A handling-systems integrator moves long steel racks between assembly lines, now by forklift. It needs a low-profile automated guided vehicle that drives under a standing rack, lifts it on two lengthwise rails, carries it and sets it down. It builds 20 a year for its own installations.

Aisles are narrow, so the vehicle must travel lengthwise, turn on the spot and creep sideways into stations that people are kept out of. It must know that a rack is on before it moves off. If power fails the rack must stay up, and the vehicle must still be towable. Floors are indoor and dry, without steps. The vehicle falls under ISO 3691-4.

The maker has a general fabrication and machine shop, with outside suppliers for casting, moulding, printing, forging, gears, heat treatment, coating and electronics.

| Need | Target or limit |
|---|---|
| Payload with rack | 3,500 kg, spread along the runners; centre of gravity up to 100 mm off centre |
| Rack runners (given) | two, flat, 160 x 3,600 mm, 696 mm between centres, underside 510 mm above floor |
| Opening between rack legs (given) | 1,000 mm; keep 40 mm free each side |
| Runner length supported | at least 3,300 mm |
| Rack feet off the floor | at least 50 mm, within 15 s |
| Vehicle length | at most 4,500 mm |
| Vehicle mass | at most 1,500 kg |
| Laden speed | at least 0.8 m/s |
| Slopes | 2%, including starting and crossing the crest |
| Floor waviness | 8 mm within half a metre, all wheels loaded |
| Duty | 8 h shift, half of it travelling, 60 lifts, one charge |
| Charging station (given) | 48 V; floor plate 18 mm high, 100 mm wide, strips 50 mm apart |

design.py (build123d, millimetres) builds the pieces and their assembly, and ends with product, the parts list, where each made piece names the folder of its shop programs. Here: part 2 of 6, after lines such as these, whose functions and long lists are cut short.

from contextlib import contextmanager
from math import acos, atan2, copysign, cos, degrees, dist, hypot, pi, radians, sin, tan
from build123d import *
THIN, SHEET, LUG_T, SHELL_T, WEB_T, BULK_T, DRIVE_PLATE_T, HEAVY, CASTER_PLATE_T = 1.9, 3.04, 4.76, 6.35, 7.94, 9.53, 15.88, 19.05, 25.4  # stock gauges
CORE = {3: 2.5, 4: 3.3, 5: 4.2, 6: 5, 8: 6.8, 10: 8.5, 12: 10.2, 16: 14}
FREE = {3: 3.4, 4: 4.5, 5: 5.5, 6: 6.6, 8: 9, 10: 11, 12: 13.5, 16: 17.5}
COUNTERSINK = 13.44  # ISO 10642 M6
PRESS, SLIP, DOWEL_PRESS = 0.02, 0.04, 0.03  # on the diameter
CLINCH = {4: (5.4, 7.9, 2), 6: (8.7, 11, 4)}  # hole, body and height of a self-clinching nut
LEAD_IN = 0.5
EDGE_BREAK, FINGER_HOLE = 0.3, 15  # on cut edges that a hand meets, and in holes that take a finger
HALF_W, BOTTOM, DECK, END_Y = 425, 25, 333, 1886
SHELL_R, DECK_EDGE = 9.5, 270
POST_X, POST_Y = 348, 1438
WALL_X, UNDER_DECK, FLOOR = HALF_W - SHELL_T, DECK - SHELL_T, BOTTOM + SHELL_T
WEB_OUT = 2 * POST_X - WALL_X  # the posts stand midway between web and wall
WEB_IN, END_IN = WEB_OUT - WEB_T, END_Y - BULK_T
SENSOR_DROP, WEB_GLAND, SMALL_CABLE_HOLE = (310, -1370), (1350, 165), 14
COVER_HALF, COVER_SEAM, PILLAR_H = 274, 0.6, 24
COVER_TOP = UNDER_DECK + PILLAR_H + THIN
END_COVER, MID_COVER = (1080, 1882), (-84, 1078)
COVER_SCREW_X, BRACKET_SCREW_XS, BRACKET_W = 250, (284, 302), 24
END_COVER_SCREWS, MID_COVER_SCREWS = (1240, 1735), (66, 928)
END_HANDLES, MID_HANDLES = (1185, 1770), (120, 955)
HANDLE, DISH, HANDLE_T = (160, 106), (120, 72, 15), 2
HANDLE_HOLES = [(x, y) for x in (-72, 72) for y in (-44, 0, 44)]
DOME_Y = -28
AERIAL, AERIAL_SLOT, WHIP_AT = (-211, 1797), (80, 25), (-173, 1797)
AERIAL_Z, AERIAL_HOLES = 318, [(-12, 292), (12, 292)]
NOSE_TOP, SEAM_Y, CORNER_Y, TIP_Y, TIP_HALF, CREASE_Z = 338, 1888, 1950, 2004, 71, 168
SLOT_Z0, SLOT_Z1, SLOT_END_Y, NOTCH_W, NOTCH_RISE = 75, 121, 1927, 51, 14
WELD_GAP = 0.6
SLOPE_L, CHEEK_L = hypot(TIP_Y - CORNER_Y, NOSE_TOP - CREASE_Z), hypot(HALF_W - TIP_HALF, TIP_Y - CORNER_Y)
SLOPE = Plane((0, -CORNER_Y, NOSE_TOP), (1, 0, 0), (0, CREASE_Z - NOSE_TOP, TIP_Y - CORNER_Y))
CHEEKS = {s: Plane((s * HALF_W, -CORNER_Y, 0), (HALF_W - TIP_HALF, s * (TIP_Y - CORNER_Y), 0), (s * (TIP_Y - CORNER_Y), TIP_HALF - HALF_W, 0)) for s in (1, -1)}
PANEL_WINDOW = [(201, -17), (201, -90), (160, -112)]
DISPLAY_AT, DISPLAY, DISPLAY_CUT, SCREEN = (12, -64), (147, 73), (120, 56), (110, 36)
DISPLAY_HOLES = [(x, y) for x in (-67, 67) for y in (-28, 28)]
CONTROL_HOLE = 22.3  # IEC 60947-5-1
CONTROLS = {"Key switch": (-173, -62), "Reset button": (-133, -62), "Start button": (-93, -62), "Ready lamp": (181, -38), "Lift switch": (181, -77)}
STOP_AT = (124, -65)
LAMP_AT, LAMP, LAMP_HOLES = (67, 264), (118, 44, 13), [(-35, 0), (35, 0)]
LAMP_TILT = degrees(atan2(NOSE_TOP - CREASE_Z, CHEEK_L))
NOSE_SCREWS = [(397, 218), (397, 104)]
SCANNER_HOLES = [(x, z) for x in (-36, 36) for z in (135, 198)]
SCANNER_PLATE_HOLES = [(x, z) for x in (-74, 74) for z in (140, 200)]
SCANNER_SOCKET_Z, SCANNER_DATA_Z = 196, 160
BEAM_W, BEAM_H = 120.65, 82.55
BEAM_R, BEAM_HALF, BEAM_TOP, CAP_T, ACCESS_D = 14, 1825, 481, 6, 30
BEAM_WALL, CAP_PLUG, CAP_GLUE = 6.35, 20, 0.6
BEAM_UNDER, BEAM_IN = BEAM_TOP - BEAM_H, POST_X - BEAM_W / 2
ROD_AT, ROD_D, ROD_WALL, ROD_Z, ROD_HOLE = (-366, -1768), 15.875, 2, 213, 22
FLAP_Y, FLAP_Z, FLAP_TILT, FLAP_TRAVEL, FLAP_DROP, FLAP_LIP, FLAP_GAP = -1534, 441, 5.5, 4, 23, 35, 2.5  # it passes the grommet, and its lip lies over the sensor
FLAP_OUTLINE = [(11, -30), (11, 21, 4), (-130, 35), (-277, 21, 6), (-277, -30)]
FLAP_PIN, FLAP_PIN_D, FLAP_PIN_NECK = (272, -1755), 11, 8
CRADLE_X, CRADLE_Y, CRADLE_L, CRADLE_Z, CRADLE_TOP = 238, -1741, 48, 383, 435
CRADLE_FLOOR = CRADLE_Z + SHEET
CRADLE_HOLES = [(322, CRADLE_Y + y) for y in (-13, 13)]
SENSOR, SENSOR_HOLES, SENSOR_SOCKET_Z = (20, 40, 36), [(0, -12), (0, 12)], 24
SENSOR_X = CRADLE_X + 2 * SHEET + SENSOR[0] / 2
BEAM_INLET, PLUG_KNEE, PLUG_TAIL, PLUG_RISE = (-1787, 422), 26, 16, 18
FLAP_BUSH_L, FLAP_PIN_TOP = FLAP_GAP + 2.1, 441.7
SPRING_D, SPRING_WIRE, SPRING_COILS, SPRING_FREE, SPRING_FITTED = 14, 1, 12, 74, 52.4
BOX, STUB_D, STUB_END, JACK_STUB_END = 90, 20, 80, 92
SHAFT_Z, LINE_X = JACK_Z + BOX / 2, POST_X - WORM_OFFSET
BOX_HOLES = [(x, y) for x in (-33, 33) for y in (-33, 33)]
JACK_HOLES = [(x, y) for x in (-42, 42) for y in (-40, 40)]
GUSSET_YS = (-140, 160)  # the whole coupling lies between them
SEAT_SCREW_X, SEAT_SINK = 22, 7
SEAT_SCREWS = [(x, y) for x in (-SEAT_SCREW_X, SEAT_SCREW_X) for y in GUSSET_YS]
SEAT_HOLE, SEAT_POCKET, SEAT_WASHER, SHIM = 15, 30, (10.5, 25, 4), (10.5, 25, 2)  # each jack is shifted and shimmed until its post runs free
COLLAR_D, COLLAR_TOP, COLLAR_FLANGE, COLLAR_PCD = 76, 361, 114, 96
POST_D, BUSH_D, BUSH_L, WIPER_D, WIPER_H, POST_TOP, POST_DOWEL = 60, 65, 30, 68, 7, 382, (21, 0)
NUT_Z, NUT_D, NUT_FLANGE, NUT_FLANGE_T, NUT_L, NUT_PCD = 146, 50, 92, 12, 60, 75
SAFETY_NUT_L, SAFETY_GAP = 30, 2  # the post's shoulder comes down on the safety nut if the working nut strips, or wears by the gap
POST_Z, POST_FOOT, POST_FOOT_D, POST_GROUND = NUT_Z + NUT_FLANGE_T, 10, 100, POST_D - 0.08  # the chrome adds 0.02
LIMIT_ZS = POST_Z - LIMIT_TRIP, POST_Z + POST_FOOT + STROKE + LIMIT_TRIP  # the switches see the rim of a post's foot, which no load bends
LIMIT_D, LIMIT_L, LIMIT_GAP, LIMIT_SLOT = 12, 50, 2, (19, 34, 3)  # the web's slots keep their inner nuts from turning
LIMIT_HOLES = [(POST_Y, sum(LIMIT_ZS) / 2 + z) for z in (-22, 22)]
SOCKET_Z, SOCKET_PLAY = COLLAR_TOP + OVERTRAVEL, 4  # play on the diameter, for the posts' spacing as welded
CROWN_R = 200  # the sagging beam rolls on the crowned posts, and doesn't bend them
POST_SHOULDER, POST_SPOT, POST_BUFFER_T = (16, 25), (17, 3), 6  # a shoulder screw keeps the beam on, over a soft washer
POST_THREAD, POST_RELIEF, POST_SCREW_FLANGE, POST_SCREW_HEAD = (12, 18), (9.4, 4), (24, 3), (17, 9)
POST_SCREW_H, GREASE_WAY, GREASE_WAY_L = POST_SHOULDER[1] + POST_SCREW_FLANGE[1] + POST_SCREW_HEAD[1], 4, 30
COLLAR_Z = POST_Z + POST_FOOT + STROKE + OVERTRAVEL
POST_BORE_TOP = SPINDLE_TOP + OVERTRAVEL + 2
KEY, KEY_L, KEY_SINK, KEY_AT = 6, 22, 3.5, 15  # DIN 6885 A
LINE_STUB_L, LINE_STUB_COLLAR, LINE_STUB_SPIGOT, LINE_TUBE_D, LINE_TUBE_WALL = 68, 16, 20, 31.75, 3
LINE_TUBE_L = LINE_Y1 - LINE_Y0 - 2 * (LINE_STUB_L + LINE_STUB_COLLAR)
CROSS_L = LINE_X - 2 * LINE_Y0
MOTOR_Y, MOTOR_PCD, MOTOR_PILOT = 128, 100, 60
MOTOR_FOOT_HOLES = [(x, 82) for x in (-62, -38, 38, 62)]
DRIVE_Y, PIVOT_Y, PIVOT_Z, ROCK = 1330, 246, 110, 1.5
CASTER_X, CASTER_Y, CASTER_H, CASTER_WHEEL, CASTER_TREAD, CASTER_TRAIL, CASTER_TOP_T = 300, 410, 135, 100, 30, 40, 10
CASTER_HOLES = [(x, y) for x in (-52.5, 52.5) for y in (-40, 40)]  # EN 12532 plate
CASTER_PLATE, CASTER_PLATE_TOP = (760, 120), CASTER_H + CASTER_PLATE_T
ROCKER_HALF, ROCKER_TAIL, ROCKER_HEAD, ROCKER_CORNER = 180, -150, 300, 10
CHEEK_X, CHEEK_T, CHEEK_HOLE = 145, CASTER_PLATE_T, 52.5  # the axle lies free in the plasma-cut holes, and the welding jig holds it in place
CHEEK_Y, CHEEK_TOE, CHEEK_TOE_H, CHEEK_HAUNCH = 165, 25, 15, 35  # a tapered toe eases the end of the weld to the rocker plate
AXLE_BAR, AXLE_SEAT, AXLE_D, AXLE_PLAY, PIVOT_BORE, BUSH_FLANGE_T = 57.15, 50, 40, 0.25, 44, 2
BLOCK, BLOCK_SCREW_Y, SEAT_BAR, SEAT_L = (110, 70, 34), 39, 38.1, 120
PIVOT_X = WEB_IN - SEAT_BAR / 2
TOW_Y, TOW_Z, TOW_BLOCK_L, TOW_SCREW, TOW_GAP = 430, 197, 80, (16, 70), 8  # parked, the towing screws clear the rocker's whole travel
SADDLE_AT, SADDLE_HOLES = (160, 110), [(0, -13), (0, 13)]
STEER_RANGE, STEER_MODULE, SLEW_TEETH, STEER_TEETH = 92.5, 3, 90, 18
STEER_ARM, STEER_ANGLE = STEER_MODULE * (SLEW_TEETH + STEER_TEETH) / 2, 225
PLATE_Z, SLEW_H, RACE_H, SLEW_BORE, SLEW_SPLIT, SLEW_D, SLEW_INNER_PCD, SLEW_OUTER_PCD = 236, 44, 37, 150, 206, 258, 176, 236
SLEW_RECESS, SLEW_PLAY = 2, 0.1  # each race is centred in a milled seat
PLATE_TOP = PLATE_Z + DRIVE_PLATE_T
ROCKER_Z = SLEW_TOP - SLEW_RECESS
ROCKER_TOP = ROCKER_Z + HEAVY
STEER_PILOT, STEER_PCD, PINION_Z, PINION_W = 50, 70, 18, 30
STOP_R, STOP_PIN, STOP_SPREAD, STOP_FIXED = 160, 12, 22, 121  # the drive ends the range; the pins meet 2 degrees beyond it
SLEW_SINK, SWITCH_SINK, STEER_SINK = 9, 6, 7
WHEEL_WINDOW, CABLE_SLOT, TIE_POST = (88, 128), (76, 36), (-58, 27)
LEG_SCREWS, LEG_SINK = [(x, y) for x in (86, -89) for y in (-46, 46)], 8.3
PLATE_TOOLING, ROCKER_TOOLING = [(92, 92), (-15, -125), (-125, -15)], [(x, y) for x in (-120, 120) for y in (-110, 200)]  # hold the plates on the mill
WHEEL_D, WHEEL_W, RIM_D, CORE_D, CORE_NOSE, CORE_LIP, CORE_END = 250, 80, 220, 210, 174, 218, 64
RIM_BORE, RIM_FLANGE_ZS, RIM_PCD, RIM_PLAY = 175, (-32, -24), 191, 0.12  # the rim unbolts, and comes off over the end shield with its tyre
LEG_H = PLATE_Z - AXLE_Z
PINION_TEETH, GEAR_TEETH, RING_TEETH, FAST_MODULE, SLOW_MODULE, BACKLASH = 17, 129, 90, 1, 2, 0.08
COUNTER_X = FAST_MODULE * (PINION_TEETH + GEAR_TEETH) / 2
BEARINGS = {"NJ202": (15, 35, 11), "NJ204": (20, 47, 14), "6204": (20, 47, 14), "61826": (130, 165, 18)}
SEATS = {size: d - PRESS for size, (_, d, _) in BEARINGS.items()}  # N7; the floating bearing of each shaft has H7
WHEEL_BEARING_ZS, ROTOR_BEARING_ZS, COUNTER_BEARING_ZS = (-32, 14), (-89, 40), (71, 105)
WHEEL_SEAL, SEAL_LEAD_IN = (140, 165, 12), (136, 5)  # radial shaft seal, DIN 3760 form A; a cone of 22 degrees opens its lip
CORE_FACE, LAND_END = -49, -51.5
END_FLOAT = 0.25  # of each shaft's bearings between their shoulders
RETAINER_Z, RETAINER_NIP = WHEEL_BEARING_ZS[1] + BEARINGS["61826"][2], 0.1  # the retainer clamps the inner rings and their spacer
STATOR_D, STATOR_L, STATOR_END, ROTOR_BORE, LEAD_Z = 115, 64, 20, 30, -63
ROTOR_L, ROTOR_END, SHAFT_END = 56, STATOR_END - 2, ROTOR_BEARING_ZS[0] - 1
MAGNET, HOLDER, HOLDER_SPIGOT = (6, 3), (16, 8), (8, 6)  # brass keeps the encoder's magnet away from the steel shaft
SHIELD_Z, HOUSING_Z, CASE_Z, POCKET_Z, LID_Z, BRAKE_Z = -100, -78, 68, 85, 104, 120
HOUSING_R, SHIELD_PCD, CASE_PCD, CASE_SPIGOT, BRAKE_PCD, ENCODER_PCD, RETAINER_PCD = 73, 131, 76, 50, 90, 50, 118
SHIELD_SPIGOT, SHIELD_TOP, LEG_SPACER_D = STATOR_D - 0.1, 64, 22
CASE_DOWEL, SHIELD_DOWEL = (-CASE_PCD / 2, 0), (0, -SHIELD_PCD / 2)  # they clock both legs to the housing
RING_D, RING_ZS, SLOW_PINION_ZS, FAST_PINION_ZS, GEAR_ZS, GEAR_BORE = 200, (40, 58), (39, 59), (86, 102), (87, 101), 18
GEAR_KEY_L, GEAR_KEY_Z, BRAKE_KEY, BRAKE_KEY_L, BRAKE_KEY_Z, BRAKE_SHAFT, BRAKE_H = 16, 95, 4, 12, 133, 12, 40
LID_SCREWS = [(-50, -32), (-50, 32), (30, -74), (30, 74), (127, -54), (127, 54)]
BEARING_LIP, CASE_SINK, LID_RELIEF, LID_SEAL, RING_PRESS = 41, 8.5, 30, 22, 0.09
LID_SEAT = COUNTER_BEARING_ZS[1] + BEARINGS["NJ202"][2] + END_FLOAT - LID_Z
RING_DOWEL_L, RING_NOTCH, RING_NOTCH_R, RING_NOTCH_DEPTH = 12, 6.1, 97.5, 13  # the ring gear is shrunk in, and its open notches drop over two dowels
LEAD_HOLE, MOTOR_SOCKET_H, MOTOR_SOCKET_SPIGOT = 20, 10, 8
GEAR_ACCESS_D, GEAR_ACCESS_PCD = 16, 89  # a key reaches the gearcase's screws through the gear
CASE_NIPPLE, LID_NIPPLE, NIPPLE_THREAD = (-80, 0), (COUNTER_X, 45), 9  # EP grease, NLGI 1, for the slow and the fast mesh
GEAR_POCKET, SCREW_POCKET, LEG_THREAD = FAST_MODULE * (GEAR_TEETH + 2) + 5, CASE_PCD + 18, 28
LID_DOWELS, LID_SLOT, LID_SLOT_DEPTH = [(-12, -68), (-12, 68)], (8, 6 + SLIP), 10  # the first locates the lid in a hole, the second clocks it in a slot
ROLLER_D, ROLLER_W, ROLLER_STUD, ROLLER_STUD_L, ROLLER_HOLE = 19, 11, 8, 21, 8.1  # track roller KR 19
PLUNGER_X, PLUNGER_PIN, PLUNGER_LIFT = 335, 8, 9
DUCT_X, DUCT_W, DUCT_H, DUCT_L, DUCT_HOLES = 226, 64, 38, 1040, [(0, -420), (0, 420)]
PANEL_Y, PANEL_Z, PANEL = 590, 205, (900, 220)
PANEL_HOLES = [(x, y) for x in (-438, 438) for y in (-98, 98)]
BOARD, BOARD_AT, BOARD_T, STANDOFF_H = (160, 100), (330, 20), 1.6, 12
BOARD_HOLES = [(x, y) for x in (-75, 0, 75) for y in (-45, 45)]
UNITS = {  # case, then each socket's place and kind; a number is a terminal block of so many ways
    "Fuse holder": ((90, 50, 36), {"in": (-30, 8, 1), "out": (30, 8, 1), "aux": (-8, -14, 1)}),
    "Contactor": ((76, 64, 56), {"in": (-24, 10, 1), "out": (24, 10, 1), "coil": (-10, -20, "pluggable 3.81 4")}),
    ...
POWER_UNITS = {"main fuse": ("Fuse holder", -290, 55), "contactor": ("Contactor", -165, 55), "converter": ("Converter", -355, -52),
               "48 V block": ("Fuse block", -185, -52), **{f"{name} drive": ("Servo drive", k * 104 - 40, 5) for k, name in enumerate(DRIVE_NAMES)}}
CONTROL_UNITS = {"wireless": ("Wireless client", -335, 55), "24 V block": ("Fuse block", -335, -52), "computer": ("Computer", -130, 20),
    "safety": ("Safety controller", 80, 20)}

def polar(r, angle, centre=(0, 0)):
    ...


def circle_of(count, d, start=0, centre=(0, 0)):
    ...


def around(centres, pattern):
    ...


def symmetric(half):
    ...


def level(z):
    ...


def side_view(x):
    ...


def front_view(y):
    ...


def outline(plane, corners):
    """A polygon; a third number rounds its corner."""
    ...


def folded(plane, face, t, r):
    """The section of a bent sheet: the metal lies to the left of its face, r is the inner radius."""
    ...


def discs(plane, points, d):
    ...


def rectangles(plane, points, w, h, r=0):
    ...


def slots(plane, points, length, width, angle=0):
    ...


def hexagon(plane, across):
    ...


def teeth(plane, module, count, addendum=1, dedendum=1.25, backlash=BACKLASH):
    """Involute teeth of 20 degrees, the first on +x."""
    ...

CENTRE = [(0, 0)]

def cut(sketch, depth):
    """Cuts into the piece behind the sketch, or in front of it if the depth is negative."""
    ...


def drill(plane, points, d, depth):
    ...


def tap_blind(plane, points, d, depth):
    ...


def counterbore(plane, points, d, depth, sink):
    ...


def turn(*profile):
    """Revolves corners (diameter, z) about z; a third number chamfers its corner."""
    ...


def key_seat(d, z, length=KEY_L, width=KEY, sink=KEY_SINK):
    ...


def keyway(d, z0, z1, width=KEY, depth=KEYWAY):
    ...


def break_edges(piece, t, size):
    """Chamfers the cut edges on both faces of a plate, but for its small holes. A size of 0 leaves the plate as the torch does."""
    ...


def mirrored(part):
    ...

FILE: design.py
def cover(span, handles, screws):
    """A pan with four flanges, which close at the corners to a fine seam under a relief."""
    (y0, y1), top, relief = span, level(COVER_TOP), 2 * THIN + 0.5
    with BuildPart() as piece:
        extrude(folded(front_view(y1 - relief), [(COVER_HALF, DECK), (COVER_HALF, COVER_TOP), (-COVER_HALF, COVER_TOP), (-COVER_HALF, DECK)], THIN, THIN),
            y1 - y0 - 2 * relief)
        extrude(folded(Plane.YZ, [(y1, DECK), (y1, COVER_TOP), (y0, COVER_TOP), (y0, DECK)], THIN, THIN), COVER_HALF - relief, both=True)
        for centres, size in (([(0, y0 + THIN / 2), (0, y1 - THIN / 2)], (2 * COVER_HALF, THIN)),
                              (symmetric([(COVER_HALF - THIN / 2, (y0 + y1) / 2)]), (THIN, y1 - y0 - 2 * (THIN + COVER_SEAM)))):
            extrude(rectangles(level(DECK), centres, *size), COVER_TOP - relief - DECK)
        cut(rectangles(top, [(0, y) for y in handles], DISH[0] + 1, DISH[1] + 1, 8), THIN)
        drill(top, around([(0, y) for y in handles], HANDLE_HOLES), CLINCH[4][0], THIN)
        drill(top, symmetric([(COVER_SCREW_X, y) for y in screws]), FREE[6], THIN)
    return piece.part


def make_front_cover(edge_break=EDGE_BREAK):
    with BuildPart() as piece:
        add(cover(END_COVER, END_HANDLES, END_COVER_SCREWS))
        cut(slots(level(COVER_TOP), [(AERIAL[0], AERIAL[1] - 24)], *AERIAL_SLOT, 90), THIN)
        break_edges(piece, THIN, edge_break)
    return piece.part


def make_rear_cover(edge_break=EDGE_BREAK):
    with BuildPart() as piece:
        add(make_front_cover(edge_break))
        drill(level(COVER_TOP), [WHIP_AT], 12.5, THIN)
    return piece.part


def make_middle_cover(edge_break=EDGE_BREAK):
    with BuildPart() as piece:
        add(cover(MID_COVER, MID_HANDLES, MID_COVER_SCREWS))
        drill(level(COVER_TOP), [(0, DOME_Y)], 12.5, THIN)
        break_edges(piece, THIN, edge_break)
    return piece.part


def make_cover_bracket():
    xs = (COVER_SCREW_X, *BRACKET_SCREW_XS)
    with BuildPart() as piece:
        extrude(rectangles(Plane.XY, [((xs[0] + xs[-1]) / 2, 0)], xs[-1] - xs[0] + BRACKET_W, BRACKET_W, 4), -SHELL_T)
        drill(Plane.XY, [(x, 0) for x in xs], 6, SHELL_T)
    return piece.part


# ---- Noses
def lamp_plane(side):
    return Plane(CHEEKS[side].location * Pos(-side * LAMP_AT[0], LAMP_AT[1]) * Rot(0, 0, side * LAMP_TILT))


def make_nose_wrap(edge_break=EDGE_BREAK):
    """Sides, cheeks and lower lip in one strip."""
    sweep_back = atan2(TIP_Y - CORNER_Y, HALF_W - TIP_HALF)
    corner, tip = 2 * SHEET * tan(pi / 4 - sweep_back / 2), 2 * SHEET * tan(sweep_back / 2)
    rim, crease, past_bend = NOSE_TOP - SHEET, CREASE_Z - WELD_GAP, corner + 1 - CORNER_Y
    with BuildPart() as piece:
        extrude(folded(level(BOTTOM), [(0, -TIP_Y), (TIP_HALF, -TIP_Y), (HALF_W, -CORNER_Y), (HALF_W, -SEAM_Y)], SHEET, SHEET), rim - BOTTOM)
        cut(outline(CHEEKS[1].offset(20), [(-corner, rim), (tip - CHEEK_L, crease), (-2 * HALF_W, crease), (-2 * HALF_W, rim)]), 50)
        with BuildSketch(Plane.YZ):
            with BuildLine():
                mouth = Polyline((past_bend, SLOT_Z1), (-TIP_Y - 1, SLOT_Z1), (-TIP_Y - 1, SLOT_Z0), (past_bend, SLOT_Z0))
                ThreePointArc(mouth @ 1, (-SLOT_END_Y, (SLOT_Z0 + SLOT_Z1) / 2), mouth @ 0)
            make_face()
        extrude(amount=HALF_W, mode=Mode.SUBTRACT)
        cut(outline(front_view(-TIP_Y), symmetric([(NOTCH_W / 2, SLOT_Z1), (NOTCH_W / 2, CREASE_Z)])), SHEET)
        drill(lamp_plane(1), LAMP_HOLES, CLINCH[4][0], SHEET)
        drill(lamp_plane(1), CENTRE, 12, SHEET)
        drill(CHEEKS[1], [((NOSE_SCREWS[0][0] - HALF_W) / cos(sweep_back), NOSE_SCREWS[0][1])], 16, SHEET)  # way in for the upper screw
        mirror(about=Plane.YZ)
        break_edges(piece, SHEET, edge_break)
    return piece.part


def make_nose_hood(edge_break=EDGE_BREAK):
    bend = 2 * SHEET * tan(atan2(NOSE_TOP - CREASE_Z, TIP_Y - CORNER_Y) / 2)
    spread = (HALF_W - TIP_HALF) / SLOPE_L
    edge = lambda down: HALF_W - spread * down - WELD_GAP * hypot(1, spread)
    foot = SLOPE_L - WELD_GAP
    with BuildPart() as piece:
        extrude(folded(Plane.YZ, [(-SEAM_Y, NOSE_TOP), (-CORNER_Y, NOSE_TOP), (-TIP_Y, CREASE_Z)], SHEET, SHEET), edge(bend), both=True)
        cut(outline(SLOPE.offset(1), symmetric([(edge(foot), -foot), (edge(bend), -bend), (HALF_W, -bend), (HALF_W, -SLOPE_L - 5)])), SHEET + 2)
        extrude(outline(level(NOSE_TOP), symmetric([(HALF_W, bend + 1 - CORNER_Y), (HALF_W, -SEAM_Y)])), -SHEET)
        cut(outline(SLOPE, symmetric([(*corner, 6) for corner in PANEL_WINDOW])), SHEET)
        cut(rectangles(SLOPE, [(0, -SLOPE_L)], NOTCH_W, 2 * NOTCH_RISE, 4), SHEET)
        break_edges(piece, SHEET, edge_break)
    return piece.part


def make_nose_floor(edge_break=EDGE_BREAK):
    inset = SHEET + 0.2
    with BuildPart() as piece:
        extrude(outline(level(BOTTOM), symmetric([(TIP_HALF, inset - TIP_Y), (HALF_W - inset, inset - 0.4 - CORNER_Y, 4), (HALF_W - inset, -END_Y)])), SHEET)
        break_edges(piece, SHEET, edge_break)
    return piece.part


def make_nose_lug():
    with BuildPart() as piece:
        extrude(outline(Plane.XZ, [(380, BOTTOM + SHEET), (HALF_W - SHEET, BOTTOM + SHEET), (HALF_W - SHEET, 300), (380, 300, 10)]), LUG_T / 2, both=True)
        drill(front_view(-LUG_T / 2), NOSE_SCREWS, FREE[8], LUG_T)
    return piece.part


def panel(controls, display):
    (x, top), (_, knee), (foot_x, foot) = PANEL_WINDOW
    lap = 8
    with BuildPart() as piece:
        extrude(outline(Plane.XY, symmetric([(x + lap, top + lap, 6), (x + lap, knee - lap / 2, 6), (foot_x + lap / 2, foot - lap, 6)])), -SHEET)
        drill(Plane.XY, controls, CONTROL_HOLE, SHEET)
        if display:
            cut(rectangles(Plane.XY, [DISPLAY_AT], *DISPLAY_CUT, 2), SHEET)
            drill(Plane.XY, around([DISPLAY_AT], DISPLAY_HOLES), FREE[3], SHEET)
    return piece.part


def make_control_panel():
    return panel([STOP_AT, *CONTROLS.values()], True)


def make_rear_panel():
    return panel([STOP_AT], False)


def make_scanner_plate():
    face = front_view(-END_IN)
    with BuildPart() as piece:
        extrude(rectangles(face, [(0, 170)], 172, 100, 6), -SHEET)
        drill(face, SCANNER_HOLES, FREE[5], SHEET)
        drill(face, [(0, SCANNER_SOCKET_Z), (0, SCANNER_DATA_Z)], 24, SHEET)
        cut(slots(face, SCANNER_PLATE_HOLES, 12, FREE[5], 90), SHEET)  # the scan plane is levelled in these
    return piece.part


def make_aerial_bracket():
    with BuildPart() as piece:
        extrude(folded(Plane.YZ, [(END_IN, AERIAL_Z - 38), (END_IN, AERIAL_Z), (AERIAL[1] - 18, AERIAL_Z)], SHEET, SHEET), 22, both=True)
        drill(front_view(END_IN - SHEET), AERIAL_HOLES, FREE[5], SHEET)
        drill(level(AERIAL_Z), [(0, AERIAL[1])], 12.5, SHEET)
    return piece.part


# ---- Beams
def beam(outlet, outlet_d):
    """Drawn on the right."""
    centre = [(POST_X, BEAM_TOP - BEAM_H / 2)]
    with BuildPart() as piece:
        extrude(rectangles(Plane.XZ, centre, BEAM_W, BEAM_H, BEAM_R), BEAM_HALF, both=True)
        cut(rectangles(front_view(-BEAM_HALF), centre, BEAM_W - 2 * BEAM_WALL, BEAM_H - 2 * BEAM_WALL, BEAM_R - BEAM_WALL), 2 * BEAM_HALF)
        drill(level(BEAM_TOP), [(POST_X, -POST_Y), (POST_X, POST_Y)], ACCESS_D, BEAM_H)
        mouths = piece.edges().filter_by(lambda edge: edge.is_closed).group_by(Axis.Z)
        chamfer(mouths[0] + mouths[-1], EDGE_BREAK)
        drill(side_view(BEAM_IN), [(FLAP_Y, FLAP_Z)], 6, -BEAM_WALL)
        drill(side_view(BEAM_IN), [BEAM_INLET], SMALL_CABLE_HOLE, -BEAM_WALL)
        drill(level(BEAM_UNDER), CRADLE_HOLES, 5, -BEAM_WALL)
        drill(level(BEAM_UNDER), [(abs(outlet[0]), outlet[1])], outlet_d, -BEAM_WALL)
    return piece.part


def make_right_beam():
    return beam(SENSOR_DROP, 12)


def make_left_beam():
    return mirrored(beam(ROD_AT, 16))


def make_beam_socket():
    bore, hole = POST_D + SOCKET_PLAY, POST_SHOULDER[0] + SOCKET_PLAY
    with BuildPart() as piece:
        turn((bore, SOCKET_Z, 1), (COLLAR_D, SOCKET_Z, LEAD_IN), (COLLAR_D, BEAM_UNDER), (hole, BEAM_UNDER), (hole, POST_TOP), (bore, POST_TOP))
        drill(level(BEAM_UNDER), [POST_DOWEL], 8 + SOCKET_PLAY, BEAM_UNDER - POST_TOP)
    return piece.part


def make_beam_cap():
    w, h, r = BEAM_W - 2 * (BEAM_WALL + CAP_GLUE), BEAM_H - 2 * (BEAM_WALL + CAP_GLUE), BEAM_R - BEAM_WALL + 0.5
    with BuildPart() as piece:
        extrude(rectangles(Plane.XY, CENTRE, BEAM_W, BEAM_H, BEAM_R), CAP_T)
        chamfer(piece.edges().group_by(Axis.Z)[-1], 3)
        extrude(rectangles(Plane.XY, CENTRE, w, h, r), -CAP_PLUG)
        chamfer(piece.edges().group_by(Axis.Z)[0], 1)
        cut(rectangles(Plane.XY, CENTRE, w - 6, h - 6, r - 3), CAP_PLUG)
    return piece.part


def make_switch_rod():
    """Takes the cable of the left load switch through the deck."""
    with BuildPart() as piece:
        extrude(discs(level(ROD_Z), CENTRE, ROD_D), BEAM_UNDER + BEAM_WALL - ROD_Z)
        drill(level(BEAM_TOP), CENTRE, ROD_D - 2 * ROD_WALL, BEAM_TOP)
    return piece.part


def flap_height(y, above, tilt=FLAP_TILT):
    """The height at y of a plane that lies so far above the underside of the flap's lip."""
    return FLAP_Z + (FLAP_Y - y) * tan(radians(tilt)) + (above - FLAP_DROP) / cos(radians(tilt))


def make_right_flap(edge_break=EDGE_BREAK):
    back, front = FLAP_OUTLINE[0][0], FLAP_OUTLINE[-1][0]
    with BuildPart() as piece:
        extrude(folded(front_view(back), [(-FLAP_LIP, -FLAP_DROP), (0, -FLAP_DROP), (0, 40)], THIN, THIN), back - front)
        extrude(outline(Plane.YZ, FLAP_OUTLINE), -FLAP_LIP, mode=Mode.INTERSECT)
        drill(Plane.YZ, CENTRE, 12.3, THIN)
        cut(slots(level(THIN - FLAP_DROP), [(FLAP_PIN[0] - BEAM_IN + FLAP_GAP, FLAP_PIN[1] - FLAP_Y + 0.5)], 11, FLAP_PIN_NECK + 0.6, 90), THIN)
        break_edges(piece, THIN, edge_break)
    return piece.part


def make_left_flap(edge_break=EDGE_BREAK):
    return mirrored(make_right_flap(edge_break))


def make_flap_bush():
    with BuildPart() as piece:
        turn((FREE[6], 0), (18, 0), (18, FLAP_GAP - 0.1), (12, FLAP_GAP - 0.1), (12, FLAP_BUSH_L), (FREE[6], FLAP_BUSH_L))
    return piece.part


def make_flap_pin():
    """Guides the spring; its shoulder and its washer end the flap's travel."""
    foot, shoulder = CRADLE_FLOOR, flap_height(FLAP_PIN[1] + 5, 0, FLAP_TILT - FLAP_TRAVEL)
    with BuildPart() as piece:
        turn((0, foot), (FLAP_PIN_D, foot, LEAD_IN), (FLAP_PIN_D, shoulder), (FLAP_PIN_NECK, shoulder), (FLAP_PIN_NECK, FLAP_PIN_TOP, 0.3), (0, FLAP_PIN_TOP))
        tap_blind(level(FLAP_PIN_TOP), CENTRE, 4, 10)
        tap_blind(level(foot), CENTRE, 4, -10)
    return piece.part


def make_flap_spring():
    return ring(SPRING_D - 2 * SPRING_WIRE, SPRING_D, SPRING_FITTED)


def make_sensor_cradle():
    step, ear = BEAM_IN + 7, BEAM_UNDER - SHEET
    with BuildPart() as piece:
        extrude(folded(Plane.XZ, [(CRADLE_X, CRADLE_TOP), (CRADLE_X, CRADLE_Z), (step, CRADLE_Z), (step + ear - CRADLE_Z, ear), (POST_X - 4, ear)], SHEET,
            SHEET), CRADLE_L / 2, both=True)
        cut(slots(side_view(CRADLE_X + SHEET), [(y, z) for y in (-14, 14) for z in (402, 422)], 9, 4, 90), SHEET)
        drill(level(BEAM_UNDER), around([(0, -CRADLE_Y)], CRADLE_HOLES), FREE[5], SHEET)
        drill(level(CRADLE_FLOOR), around([(SENSOR_X, 0)], SENSOR_HOLES) + [(FLAP_PIN[0], s * (FLAP_PIN[1] - CRADLE_Y)) for s in (-1, 1)], FREE[4], SHEET)
    return piece.part


def make_limit_bracket():
    """Lies on the web, in the wheel bay, from where the switches are set in its slots."""
    face = side_view(SHEET)
    with BuildPart() as piece:
        extrude(rectangles(face, [(POST_Y, sum(LIMIT_ZS) / 2)], 36, LIMIT_ZS[1] - LIMIT_ZS[0] + 48, 4), -SHEET)
        cut(slots(face, [(POST_Y, z) for z in LIMIT_ZS], LIMIT_D + 10, LIMIT_D + 0.4, 90), SHEET)
        drill(face, LIMIT_HOLES, FREE[5], SHEET)
    return piece.part

# ---- Lift train
def make_collar():
    flange, wiper = UNDER_DECK - 14, COLLAR_TOP - WIPER_H
    with BuildPart() as piece:
        turn((BUSH_D, COLLAR_Z, LEAD_IN), (COLLAR_D + 4, COLLAR_Z, 1), (COLLAR_D + 4, flange), (COLLAR_FLANGE, flange, 1), (COLLAR_FLANGE, UNDER_DECK, 1),
            (COLLAR_D, UNDER_DECK),
             (COLLAR_D, COLLAR_TOP - 12), (COLLAR_D - 2, COLLAR_TOP - 12), (COLLAR_D - 2, COLLAR_TOP - 10), (COLLAR_D, COLLAR_TOP - 10),
             (COLLAR_D, COLLAR_TOP, 1),
             (WIPER_D, COLLAR_TOP, LEAD_IN), (WIPER_D, wiper), (BUSH_D, wiper, LEAD_IN))
        drill(level(UNDER_DECK), circle_of(6, COLLAR_PCD), 8, UNDER_DECK - flange)
    return piece.part


def make_post():
    d, foot, nut_end = POST_GROUND, POST_Z + POST_FOOT, NUT_Z + NUT_L + SAFETY_NUT_L + SAFETY_GAP
    with BuildPart() as piece:
        turn((NUT_D, POST_Z, 1), (POST_FOOT_D, POST_Z, LEAD_IN), (POST_FOOT_D, foot, LEAD_IN), (d, foot), (d, POST_TOP - 4), (d - 2, POST_TOP - 3),
             (d - 2, POST_TOP + 1), (0, POST_TOP + 1), (0, POST_BORE_TOP), (42, POST_BORE_TOP), (42, nut_end), (NUT_D, nut_end))
        with BuildSketch(side_view(POST_D / 2)) as crown:
            add(rectangles(Plane.XY, [(0, POST_TOP)], POST_D + 2, 10))
            add(discs(Plane.XY, [(0, POST_TOP - CROWN_R)], 2 * CROWN_R), mode=Mode.SUBTRACT)
        cut(crown.sketch, POST_D)
        drill(level(POST_TOP), CENTRE, *POST_SPOT)
        drill(level(POST_TOP - POST_SPOT[1]), CENTRE, POST_THREAD[0], POST_THREAD[1] + 4)
        drill(level(POST_TOP), CENTRE, CORE[POST_THREAD[0]], POST_TOP - POST_BORE_TOP)  # leads the grease on to the spindle and its nut
        drill(level(POST_TOP), [POST_DOWEL], 8 - DOWEL_PRESS, 12)
        with Locations(*[(x, y, foot) for x, y in circle_of(4, NUT_PCD, 45)]):
            CounterSinkHole(FREE[6] / 2, COUNTERSINK / 2, POST_FOOT, 90)
    return piece.part


def make_post_screw():
    """A hollow shoulder screw. With the lift down, the jack's nut is greased through it, from the hole in the top of the beam."""
    (d, shoulder), (thread, length), (neck, relief), (flange, flange_t), (across, head) = POST_SHOULDER, POST_THREAD, POST_RELIEF, POST_SCREW_FLANGE, POST_SCREW_HEAD
    with BuildPart() as piece:
        turn((0, -length), (thread, -length, 1.2), (thread, -relief), (neck, -relief), (neck, 0), (d, 0, 0.3), (d, shoulder), (flange, shoulder),
             (flange, shoulder + flange_t), (0, shoulder + flange_t))
        extrude(hexagon(level(shoulder + flange_t), across), head)
        drill(level(POST_SCREW_H), CENTRE, 6, NIPPLE_THREAD)
        drill(level(POST_SCREW_H), CENTRE, CORE[6], POST_SCREW_H + length - GREASE_WAY_L)
        drill(level(-length), CENTRE, GREASE_WAY, -GREASE_WAY_L)
    return piece.part


def make_jack_seat(edge_break=EDGE_BREAK):
    with BuildPart() as piece:
        extrude(rectangles(Plane.XY, [(0, sum(GUSSET_YS) / 2)], WALL_X - WEB_OUT - 12, GUSSET_YS[1] - GUSSET_YS[0] + 44, 10), HEAVY)
        break_edges(piece, HEAVY, edge_break)
        drill(Plane.XY, SEAT_SCREWS, SEAT_HOLE, -HEAVY)
        drill(Plane.XY, SEAT_SCREWS, SEAT_POCKET, -SEAT_WASHER[2])
        counterbore(Plane.XY, JACK_HOLES, 12, -HEAVY, -SEAT_SINK)
    return piece.part


def make_mitre_pad():
    with BuildPart() as piece:
        extrude(rectangles(Plane.XY, CENTRE, BOX + 4, BOX + 4, 10), HEAVY)
        drill(level(HEAVY), BOX_HOLES, FREE[8], HEAVY)
    return piece.part


def make_motor_bracket():
    face = front_view(MOTOR_Y - SHELL_T)
    with BuildPart() as piece:
        extrude(folded(Plane.YZ, [(MOTOR_Y - 64, FLOOR), (MOTOR_Y, FLOOR), (MOTOR_Y, SHAFT_Z + 60)], SHELL_T, SHELL_R), 78, both=True)
        drill(face, [(0, SHAFT_Z)], MOTOR_PILOT + 0.4, SHELL_T)
        drill(face, circle_of(4, MOTOR_PCD, 45, (0, SHAFT_Z)), FREE[8], SHELL_T)
        drill(level(FLOOR + SHELL_T), MOTOR_FOOT_HOLES, FREE[8], SHELL_T)
    return piece.part


def make_line_tube():
    return ring(LINE_TUBE_D - 2 * LINE_TUBE_WALL, LINE_TUBE_D, LINE_TUBE_L)


def make_line_stub():
    spigot, collar = LINE_TUBE_D - 2 * LINE_TUBE_WALL - 0.25, LINE_STUB_L + LINE_STUB_COLLAR
    with BuildPart() as piece:
        turn((0, 0), (STUB_D - PRESS, 0, 1), (STUB_D - PRESS, LINE_STUB_L), (31, LINE_STUB_L, 1), (31, collar), (spigot, collar),
            (spigot, collar + LINE_STUB_SPIGOT, 1), (0, collar + LINE_STUB_SPIGOT))
        key_seat(STUB_D, KEY_AT)
    return piece.part


def make_cross_shaft():
    with BuildPart() as piece:
        turn((0, 0), (STUB_D - PRESS, 0, 1), (STUB_D - PRESS, LINE_STUB_L), (24, LINE_STUB_L), (24, CROSS_L - LINE_STUB_L),
            (STUB_D - PRESS, CROSS_L - LINE_STUB_L), (STUB_D - PRESS, CROSS_L, 1), (0, CROSS_L))
        key_seat(STUB_D, KEY_AT)
        key_seat(STUB_D, CROSS_L - KEY_AT)
    return piece.part


# ---- Rockers
FIXED_STOPS, MOVING_STOPS = ([polar(STOP_R, STEER_ANGLE + s * spread) for s in (-1, 1)] for spread in (STOP_FIXED, STOP_SPREAD))
ZERO_SWITCH_HOLES = [polar(y, STEER_ANGLE + 90, polar(-STEER_ARM, STEER_ANGLE)) for _, y in SENSOR_HOLES]


def make_rocker_plate():
    top = level(ROCKER_TOP)
    with BuildPart() as piece:
        extrude(outline(top, symmetric([(ROCKER_HALF, ROCKER_TAIL, ROCKER_CORNER), (ROCKER_HALF, ROCKER_HEAD, ROCKER_CORNER)])), -HEAVY)
        drill(top, CENTRE, SLEW_SPLIT, HEAVY)
        drill(level(ROCKER_Z), CENTRE, SLEW_D, -SLEW_RECESS)
        drill(top, ROCKER_TOOLING, FREE[6], HEAVY)
        counterbore(top, circle_of(8, SLEW_OUTER_PCD), 8, HEAVY, SLEW_SINK)
        counterbore(top, ZERO_SWITCH_HOLES, 4, HEAVY, SWITCH_SINK)
        drill(top, FIXED_STOPS, STOP_PIN - DOWEL_PRESS, HEAVY)
        tap_blind(top, around(symmetric([SADDLE_AT]), SADDLE_HOLES), 4, 8)
    return piece.part


def make_rocker_cheek(edge_break=EDGE_BREAK):
    seat, y0, y1 = CASTER_PLATE_TOP, CASTER_Y - CASTER_PLATE[1] / 2, CASTER_Y + CASTER_PLATE[1] / 2 - 10
    toe = [(CHEEK_Y - CHEEK_TOE, ROCKER_Z), (CHEEK_Y - CHEEK_TOE, ROCKER_Z - CHEEK_TOE_H), (CHEEK_Y, ROCKER_Z - CHEEK_HAUNCH, 30)]
    with BuildPart() as piece:
        extrude(outline(Plane.YZ, [*toe, (CHEEK_Y, 200, 30), (PIVOT_Y - 36, PIVOT_Z - 45, 30), (PIVOT_Y + 36, PIVOT_Z - 45, 30), (y0 - 5, seat),
            (y1, seat), (y1, seat + 30, 10), (ROCKER_HEAD - 10, ROCKER_Z)]), CHEEK_T)
        drill(side_view(CHEEK_T), [(PIVOT_Y, PIVOT_Z)], CHEEK_HOLE, CHEEK_T)
        break_edges(piece, CHEEK_T, edge_break)
    return piece.part


def make_caster_plate(edge_break=EDGE_BREAK):
    with BuildPart() as piece:
        extrude(rectangles(Plane.XY, CENTRE, *CASTER_PLATE, 10), CASTER_PLATE_T)
        drill(Plane.XY, around([(-CASTER_X, 0), (CASTER_X, 0)], CASTER_HOLES), FREE[10], -CASTER_PLATE_T)
        break_edges(piece, CASTER_PLATE_T, edge_break)
    return piece.part


def make_stub_axle():
    """One bar with a stub at each end; its shoulders space the cheeks."""
    shoulder, end, stub = PIVOT_X - BLOCK[2] / 2 - BUSH_FLANGE_T - 0.2, PIVOT_X + BLOCK[2] / 2, AXLE_D - AXLE_PLAY
    with BuildPart() as piece:
        turn((0, 0), (AXLE_BAR, 0), (AXLE_BAR, CHEEK_X), (AXLE_SEAT, CHEEK_X), (AXLE_SEAT, shoulder, 1), (stub, shoulder), (stub, end, 1), (0, end))
        mirror(about=Plane.XY)
    return piece.part


def make_pivot_block():
    with BuildPart() as piece:
        Box(*BLOCK)
        chamfer(piece.edges().filter_by(Plane.XY), EDGE_BREAK)
        Hole(PIVOT_BORE / 2)
        chamfer(piece.edges().filter_by(GeomType.CIRCLE).sort_by(Axis.Z)[-1], LEAD_IN)
        drill(front_view(-BLOCK[1] / 2), [(-BLOCK_SCREW_Y, 0), (BLOCK_SCREW_Y, 0)], FREE[12], BLOCK[1])
    return piece.part


# ---- Steering
def drive_plate_outline(z):
    corners = [(45, STEER_ARM + 46, 20), (84, STEER_ARM, 20), (124, 40, 60), (112, -60, 60), (24, -STEER_ARM - 16, 10)]  # the tail is the flag of the zero switch
    return outline(Plane(Pos(0, 0, z) * Rot(0, 0, STEER_ANGLE - 90)), symmetric(corners))


def drive_plate_window(z):
    (w, h), (reach, slot), r = [v / 2 for v in WHEEL_WINDOW], CABLE_SLOT, 8
    return outline(level(z), [(w, -h, r), (w, h, r), (-w, h, r), (-w, slot / 2, 3), (-reach, slot / 2, r), (-reach, -slot / 2, r), (-w, -slot / 2, 3),
        (-w, -h, r)])


def make_drive_plate():
    top, motor = level(PLATE_TOP), polar(STEER_ARM, STEER_ANGLE)
    with BuildPart() as piece:
        extrude(drive_plate_outline(PLATE_Z), DRIVE_PLATE_T)
        cut(drive_plate_window(PLATE_TOP), DRIVE_PLATE_T)
        drill(top, CENTRE, SLEW_SPLIT, SLEW_RECESS)
        drill(top, PLATE_TOOLING, FREE[5], DRIVE_PLATE_T)
        drill(top, circle_of(6, SLEW_INNER_PCD), 10, DRIVE_PLATE_T)
        counterbore(top, LEG_SCREWS, 10, DRIVE_PLATE_T, LEG_SINK)
        drill(top, [motor], STEER_PILOT, DRIVE_PLATE_T)
        counterbore(top, circle_of(4, STEER_PCD, 0, motor), 6, DRIVE_PLATE_T, STEER_SINK)
        drill(top, MOVING_STOPS, STOP_PIN - DOWEL_PRESS, DRIVE_PLATE_T)
        drill(top, [TIE_POST], 8 - DOWEL_PRESS, DRIVE_PLATE_T)
    return piece.part


def make_steering_pinion():
    with BuildPart() as piece:
        turn((STUB_D, 0, LEAD_IN), (STEER_MODULE * (STEER_TEETH + 2), 0), (STEER_MODULE * (STEER_TEETH + 2), PINION_W), (STUB_D, PINION_W, LEAD_IN))
        hob(STEER_MODULE, STEER_TEETH, 0, PINION_W)
        keyway(STUB_D, 0, PINION_W)
    return piece.part


# ---- Wheel drive
def hob(module, count, z0, z1):
    with BuildSketch(level(z1)) as gaps:
        Circle(module * (count + 4) / 2)
        add(teeth(Plane.XY, module, count), mode=Mode.SUBTRACT)
    cut(gaps.sketch, z1 - z0)


def make_motor_housing():
    """Also the wheel's axle."""
    _, bore, width = BEARINGS["6204"]
    seat, seat_end, bearing_end = BEARINGS["61826"][0] - PRESS, RETAINER_Z - RETAINER_NIP, ROTOR_BEARING_ZS[1] + width + END_FLOAT  # h6
    with BuildPart() as piece:
        turn((STATOR_D, HOUSING_Z, 1), (2 * HOUSING_R, HOUSING_Z, LEAD_IN), (2 * HOUSING_R, LAND_END, LEAD_IN), (WHEEL_SEAL[0], LAND_END),
             (WHEEL_SEAL[0], WHEEL_BEARING_ZS[0] - SEAL_LEAD_IN[1]), (SEAL_LEAD_IN[0], WHEEL_BEARING_ZS[0]), (seat, WHEEL_BEARING_ZS[0]),
             (seat, seat_end, 1), (100, seat_end), (100, CASE_Z, LEAD_IN),
             (CASE_SPIGOT - PRESS, CASE_Z), (CASE_SPIGOT - PRESS, CASE_Z + 4, LEAD_IN), (30, CASE_Z + 4, LEAD_IN), (30, bearing_end + 2),
             (40, bearing_end + 2), (40, bearing_end),
             (bore, bearing_end), (bore, STATOR_END + 8, 1), (80, STATOR_END + 8), (STATOR_D - 10, STATOR_END), (STATOR_D, STATOR_END))
        tap_blind(level(seat_end), circle_of(6, RETAINER_PCD, 30), 5, 8.5)
        tap_blind(level(HOUSING_Z), circle_of(6, SHIELD_PCD), 6, -15)
        tap_blind(level(CASE_Z), circle_of(6, CASE_PCD, 30), 8, 16)
        drill(level(CASE_Z), [CASE_DOWEL], 6 - DOWEL_PRESS, 12)
        drill(level(HOUSING_Z), [SHIELD_DOWEL], 6 - DOWEL_PRESS, -12)
        drill(front_view(HOUSING_R), [(0, LEAD_Z)], LEAD_HOLE, -20)  # opens into the room of the end winding, for its leads
    return piece.part


def make_bearing_spacer():
    (bore, _, width), (z0, z1) = BEARINGS["61826"], WHEEL_BEARING_ZS
    return ring(bore + 0.2, 140, z1 - z0 - width)


def make_bearing_retainer():
    with BuildPart() as piece:
        extrude(discs(Plane.XY, CENTRE, 139), SHEET)
        drill(level(SHEET), CENTRE, 101, SHEET)
        drill(level(SHEET), circle_of(6, RETAINER_PCD, 30), FREE[5], SHEET)
    return piece.part


def ring_dowel_planes():
    """On the core's lip, each over a tooth of the ring gear."""
    return [Plane((0, s * CORE_LIP / 2, sum(RING_ZS) / 2), (0, 0, 1), (0, s, 0)) for s in (-1, 1)]


def make_wheel_core():
    bore, width, seat = SEATS["61826"], BEARINGS["61826"][2], CORE_D - RIM_PLAY
    half, (z0, z1), face = WHEEL_W / 2, WHEEL_BEARING_ZS, RIM_FLANGE_ZS[1]
    with BuildPart() as piece:
        turn((bore, CORE_FACE, 1), (CORE_NOSE, CORE_FACE, 1), (CORE_NOSE, face), (seat, face, 1), (seat, half + 1), (CORE_LIP, half + 1, LEAD_IN),
             (CORE_LIP, CORE_END, 1), (RING_D, CORE_END, LEAD_IN), (RING_D, RING_ZS[0]), (RING_D - 10, RING_ZS[0]), (RING_D - 10, z1 + width + 1),
             (bore, z1 + width + 1, 1), (bore, z1), (bore - 8, z1), (bore - 8, z0 + width), (bore, z0 + width))
        tap_blind(level(face), circle_of(6, RIM_PCD), 8, -15)
        for plane in ring_dowel_planes():
            drill(plane, CENTRE, 6 - DOWEL_PRESS, RING_DOWEL_L)
    return piece.part


def make_wheel_rim():
    half, (z0, z1) = WHEEL_W / 2, RIM_FLANGE_ZS
    with BuildPart() as piece:
        turn((CORE_D, -half, LEAD_IN), (RIM_D - SLIP, -half, 1), (RIM_D - SLIP, half, 1), (CORE_D, half, 1), (CORE_D, z1), (RIM_BORE, z1, LEAD_IN),
             (RIM_BORE, z0), (CORE_D, z0))
        drill(level(z0), circle_of(6, RIM_PCD), FREE[8], z0 - z1)
    return piece.part


def ring_teeth(z):
    """The room inside the ring gear; its tips are short, so that they clear the pinion's roots."""
    return teeth(level(z), SLOW_MODULE, RING_TEETH, 1.25, 0.75, -BACKLASH)


def make_ring_gear():
    (z0, z1), bore = RING_ZS, SLOW_MODULE * (RING_TEETH - 2)
    with BuildPart() as piece:
        turn((bore, z0), (RING_D + RING_PRESS, z0, 1), (RING_D + RING_PRESS, z1, LEAD_IN), (bore, z1))
        cut(ring_teeth(z1), z1 - z0)
        cut(slots(level(z0), [(0, s * (RING_NOTCH_R + RING_NOTCH)) for s in (-1, 1)], 3 * RING_NOTCH, RING_NOTCH, 90), -RING_NOTCH_DEPTH)
    return piece.part


def make_rotor_shaft():
    seat, (rear, front), (z0, z1) = BEARINGS["6204"][0] + PRESS / 2, ROTOR_BEARING_ZS, FAST_PINION_ZS
    tip, shoulder, step, end = FAST_MODULE * (PINION_TEETH + 2), rear + BEARINGS["6204"][2], ROTOR_END - ROTOR_L - 2, BRAKE_KEY_Z + 9
    with BuildPart() as piece:
        turn((0, SHAFT_END), (seat, SHAFT_END, 1), (seat, shoulder), (26, shoulder), (26, step), (ROTOR_BORE - SLIP, step, 1), (ROTOR_BORE - SLIP, ROTOR_END),
             (36, ROTOR_END), (36, ROTOR_END + 6), (26, ROTOR_END + 6), (26, front),
             (seat, front), (seat, CASE_Z + 6, LEAD_IN), (14, CASE_Z + 6), (14, z0), (tip, z0), (tip, z1), (BRAKE_SHAFT, z1),
             (BRAKE_SHAFT, end, LEAD_IN), (0, end))
        hob(FAST_MODULE, PINION_TEETH, z0, z1)
        key_seat(BRAKE_SHAFT, BRAKE_KEY_Z, BRAKE_KEY_L, BRAKE_KEY, 2.5)
        drill(level(SHAFT_END), CENTRE, HOLDER_SPIGOT[0], -HOLDER_SPIGOT[1] - 1)
    return piece.part


def make_magnet_holder():
    (d, height), (spigot, length) = HOLDER, HOLDER_SPIGOT
    with BuildPart() as piece:
        turn((0, -length), (spigot - SLIP, -length, LEAD_IN), (spigot - SLIP, 0), (d, 0), (d, height, LEAD_IN), (0, height))
        drill(level(height), CENTRE, MAGNET[0] + 0.1, MAGNET[1])
    return piece.part


def make_countershaft():
    (z0, z1), (inner, outer), tip = SLOW_PINION_ZS, COUNTER_BEARING_ZS, SLOW_MODULE * (PINION_TEETH + 2)
    large, small, end = BEARINGS["NJ204"][0] + PRESS / 2, BEARINGS["NJ202"][0] + PRESS / 2, outer + BEARINGS["NJ202"][2]
    with BuildPart() as piece:
        turn((0, z0), (tip, z0), (tip, z1), (26, z1), (26, inner), (large, inner), (large, POCKET_Z, LEAD_IN), (GEAR_BORE + PRESS, POCKET_Z),
            (GEAR_BORE + PRESS, outer, LEAD_IN),
             (small, outer), (small, end, LEAD_IN), (0, end))
        hob(SLOW_MODULE, PINION_TEETH, z0, z1)
        key_seat(GEAR_BORE, GEAR_KEY_Z, GEAR_KEY_L)
    return piece.part


def make_counter_gear():
    (z0, z1), tip, end = GEAR_ZS, FAST_MODULE * (GEAR_TEETH + 2), COUNTER_BEARING_ZS[1]
    with BuildPart() as piece:
        turn((GEAR_BORE, POCKET_Z, LEAD_IN), (30, POCKET_Z), (30, z0), (tip, z0), (tip, z1), (27, z1), (27, end), (GEAR_BORE, end, LEAD_IN))
        hob(FAST_MODULE, GEAR_TEETH, z0, z1)
        keyway(GEAR_BORE, POCKET_Z, end)
        drill(level(z1), circle_of(4, GEAR_ACCESS_PCD, 45), GEAR_ACCESS_D, z1 - z0)
    return piece.part


def gearcase_outline(z):
    return outline(level(z), [(-100, LEG_H, 30), (-100, -100, 98), (COUNTER_X + 84, -100, 90), (COUNTER_X + 84, LEG_H, 80)])


def gear_pocket(z):
    with BuildSketch(level(z)) as sketch:
        Circle(SCREW_POCKET / 2)
        with Locations((COUNTER_X, 0)):
            Circle(GEAR_POCKET / 2)
    return sketch.sketch


def make_gearcase():
    """Also the leg on the brake's side."""
    with BuildPart() as piece:
        extrude(gearcase_outline(CASE_Z), LID_Z - CASE_Z)
        chamfer(piece.edges().filter_by(Plane.XY), EDGE_BREAK)
        cut(gear_pocket(LID_Z), LID_Z - POCKET_Z)
        floor, wall = level(POCKET_Z), POCKET_Z - CASE_Z
        drill(floor, CENTRE, CASE_SPIGOT, wall)
        drill(floor, [(COUNTER_X, 0)], SEATS["NJ204"], BEARINGS["NJ204"][2])
        drill(floor, [(COUNTER_X, 0)], BEARING_LIP, wall)
        chamfer(piece.edges().filter_by(GeomType.CIRCLE).filter_by(lambda e: e.radius < 26 and abs(e.arc_center.Z - POCKET_Z) < 0.01), LEAD_IN)
        counterbore(floor, circle_of(6, CASE_PCD, 30), 8, wall, CASE_SINK)
        tap_blind(level(LID_Z), LID_SCREWS, 5, 12)
        drill(level(LID_Z), LID_DOWELS, 6 - DOWEL_PRESS, 12)
        drill(floor, [CASE_DOWEL], 6, wall)
        drill(level(LID_Z), [CASE_NIPPLE], 6, NIPPLE_THREAD)
        drill(level(LID_Z), [CASE_NIPPLE], CORE[6], LID_Z - CASE_Z)
        tap_blind(front_view(LEG_H), [(y, x) for x, y in LEG_SCREWS if x > 0], 10, -LEG_THREAD)
    return piece.part


def gear_lid_outline(z):
    return outline(level(z), [(-64, 84, 60), (-64, -84, 60), (COUNTER_X + 84, -84, 80), (COUNTER_X + 84, 84, 80)])


def make_gear_lid():
    inside, t = level(LID_Z), BRAKE_Z - LID_Z
    with BuildPart() as piece:
        extrude(gear_lid_outline(LID_Z), t)
        chamfer(piece.edges().filter_by(Plane.XY), EDGE_BREAK)
        drill(inside, [(COUNTER_X, 0)], BEARINGS["NJ202"][1], -LID_SEAT)
        drill(inside, [(COUNTER_X, 0)], LID_RELIEF, -LID_SEAT - 1)
        drill(inside, CENTRE, LID_SEAL, -t)
        chamfer(piece.edges().filter_by(GeomType.CIRCLE).filter_by(lambda e: e.radius < 26 and abs(e.arc_center.Z - LID_Z) < 0.01), LEAD_IN)
        drill(inside, LID_SCREWS, FREE[5], -t)
        drill(inside, [LID_DOWELS[0], LID_NIPPLE], 6, -t)
        cut(slots(inside, LID_DOWELS[1:], *LID_SLOT, 90), -LID_SLOT_DEPTH)
        drill(inside, circle_of(3, BRAKE_PCD, 60), 5, -t)
    return piece.part


def end_shield_outline(z):
    return outline(level(z), symmetric([(HOUSING_R, -HOUSING_R, HOUSING_R - 1), (HOUSING_R, 30, 20), (59, SHIELD_TOP, 3)]))


def make_end_shield():
    """With its two spacers, also the leg on the encoder's side."""
    bore, width = SEATS["6204"], BEARINGS["6204"][2]
    face = ROTOR_BEARING_ZS[0] + width
    with BuildPart() as piece:
        extrude(end_shield_outline(SHIELD_Z), HOUSING_Z - SHIELD_Z)
        chamfer(piece.edges().filter_by(Plane.XY), EDGE_BREAK)
        extrude(discs(level(HOUSING_Z), CENTRE, SHIELD_SPIGOT), face - HOUSING_Z)
        drill(level(face), CENTRE, bore, width)
        chamfer(piece.edges().group_by(Axis.Z)[-1], LEAD_IN)
        drill(level(face), CENTRE, BEARING_LIP, face - SHIELD_Z)
        drill(level(HOUSING_Z), circle_of(6, SHIELD_PCD), FREE[6], HOUSING_Z - SHIELD_Z)
        tap_blind(level(SHIELD_Z), circle_of(3, ENCODER_PCD, 30), 3, -7)
        drill(level(HOUSING_Z), [SHIELD_DOWEL], 6, HOUSING_Z - SHIELD_Z)
        tap_blind(front_view(SHIELD_TOP), [(y, x) for x, y in LEG_SCREWS if x < 0], 10, -LEG_THREAD)
    return piece.part


def make_leg_spacer():
    height = LEG_H - SHIELD_TOP
    with BuildPart() as piece:
        turn((FREE[10], 0), (LEG_SPACER_D, 0), (LEG_SPACER_D, height, LEAD_IN), (FREE[10], height))
    return piece.part


# ---- Electrical plates
def ears(unit):
    height = UNITS[unit][0][1]
    return [(0, -height / 2 - 6), (0, height / 2 + 6)]


def electrical_plate(units, standoffs=()):
    with BuildPart() as piece:
        extrude(rectangles(Plane.XY, CENTRE, *PANEL, 5), -SHEET)
        drill(Plane.XY, PANEL_HOLES, FREE[6], SHEET)
        drill(Plane.XY, [hole for unit, x, y in units.values() for hole in around([(x, y)], ears(unit))], CLINCH[4][0], SHEET)
        drill(Plane.XY, standoffs, 4.2, SHEET)
    return piece.part


def make_power_plate():
    return electrical_plate(POWER_UNITS)


def make_control_plate():
    return electrical_plate(CONTROL_UNITS, around([BOARD_AT], BOARD_HOLES))


def make_cable_duct():
    half = DUCT_W / 2
    with BuildPart() as piece:
        extrude(folded(Plane.XZ, [(-half, DUCT_H), (-half, 0), (half, 0), (half, DUCT_H)], THIN, THIN), DUCT_L / 2, both=True)
        drill(level(THIN), DUCT_HOLES, FREE[5], THIN)
    return piece.part


def make_io_board():
    with BuildPart() as piece:
        extrude(rectangles(Plane.XY, CENTRE, *BOARD), BOARD_T)
        drill(level(BOARD_T), BOARD_HOLES, 3.2, BOARD_T)
    return piece.part


# ---- Standard parts; seals, bushes and clinch parts are sold oversize, and drawn as they sit
def ring(bore, d, length):
    with BuildPart() as piece:
        turn((bore, 0), (d, 0), (d, length), (bore, length))
    return piece.part


def revolved(*profile):
    with BuildPart() as piece:
        turn(*profile)
    return piece.part


def cap_screw(d, length, low=False):
    head, key = {3: (5.5, 2.5), 4: (7, 3), 5: (8.5, 4), 6: (10, 5), 8: (13, 6), 10: (16, 8), 12: (18, 10)}[d]
    height = 0.6 * d if low else d
    with BuildPart() as piece:
        turn((0, -length), (d, -length, 0.4), (d, 0), (head, 0), (head, height, d / 10), (0, height))
        cut(hexagon(level(height), key - low), 0.55 * height)
    return piece.part


def button_screw(d, length):
    head, key = {3: (5.7, 2), 4: (7.6, 2.5), 5: (9.5, 3), 6: (10.5, 4), 8: (14, 5), 10: (17.5, 6)}[d]
    height = 0.55 * d
    with BuildPart() as piece:
        with BuildSketch(Plane.XZ):
            with BuildLine():
                shank = Polyline((0.36 * d, height), (0, height), (0, -length), (d / 2, -length), (d / 2, 0), (head / 2, 0), (head / 2, 0.15 * height))
                RadiusArc(shank @ 1, shank @ 0, -0.55 * head)
            make_face()
        revolve(axis=Axis.Z)
        cut(hexagon(level(height), key), 0.6 * height)
    return piece.part


def countersunk_screw(d, length):
    with BuildPart() as piece:
        turn((0, -length), (d, -length, 0.4), (d, -0.62 * d), (2.24 * d, 0), (0, 0))
        cut(hexagon(Plane.XY, 2 * d / 3), 0.44 * d)
    return piece.part


def shoulder_screw(d, shoulder):
    thread, length, head, height, key = 6, 11, 13, 5.5, 4
    with BuildPart() as piece:
        turn((0, -length), (thread, -length, 0.4), (thread, 0), (d, 0), (d, shoulder), (head, shoulder), (head, shoulder + height, 0.6), (0, shoulder + height))
        cut(hexagon(level(shoulder + height), key), 0.6 * height)
    return piece.part


def make_tow_screw():
    d, length = TOW_SCREW
    with BuildPart() as piece:
        turn((0, -length), (d, -length, 2), (d, 0, 0.6), (0, 0))
        cut(hexagon(Plane.XY, d / 2), 10)
    return piece.part


def make_grease_nipple():
    with BuildPart() as piece:
        turn((0, -5.5), (6, -5.5, 0.4), (6, 3), (4.5, 5), (4.5, 6.5), (6.5, 8), (4, 10.5), (0, 10.5))
        extrude(hexagon(Plane.XY, 7), 3)
        drill(level(10.5), CENTRE, 2, 16)
    return piece.part


def make_roller_stud():
    outer = ROLLER_W + 0.6
    with BuildPart() as piece:
        turn((0, -ROLLER_STUD_L), (ROLLER_STUD, -ROLLER_STUD_L, LEAD_IN), (ROLLER_STUD, 0), (15, 0), (15, 2), (10, 2), (10, outer - 1.4), (15, outer - 1.4),
             (15, outer + 0.6), (0, outer + 0.6))
        cut(hexagon(level(outer + 0.6), 4), 4)
    return piece.part

def make_roller():
    outer = ROLLER_W + 0.6
    return revolved((15.2, 0.6), (ROLLER_D, 0.6, 0.3), (ROLLER_D, outer, 0.3), (15.2, outer), (15.2, outer - 1.5), (10.05, outer - 1.5), (10.05, 2.1), (15.2, 2.1))


def make_plunger_body():
    with BuildPart() as piece:
        turn((0, -15), (16, -15, LEAD_IN), (16, 24), (0, 24))
        extrude(hexagon(Plane.XY, 19), 8)
        drill(level(24), CENTRE, PLUNGER_PIN + 0.1, 39)
        drill(level(2), CENTRE, 11, -3 - PLUNGER_LIFT)
    return piece.part


def make_plunger_pin():
    return revolved((0, -24), (PLUNGER_PIN, -24, LEAD_IN), (PLUNGER_PIN, 2), (10.8, 2), (10.8, 5), (PLUNGER_PIN, 5), (PLUNGER_PIN, 24.5), (16, 24.5), (16, 32),
        (25, 35), (25, 41, 2), (0, 41))


def clinch_nut(d):
    shank, body, height = CLINCH[d]
    return revolved((d, -0.9), (shank, -0.9), (shank, 0), (body, 0), (body, height), (d, height))


def lock_nut(d, across, hexagon_h, height):
    with BuildPart() as piece:
        extrude(hexagon(Plane.XY, across), hexagon_h)
        turn((0, hexagon_h), (across - 1, hexagon_h), (across - 1, height, 1), (0, height))
        drill(level(height), CENTRE, d, height)
    return piece.part
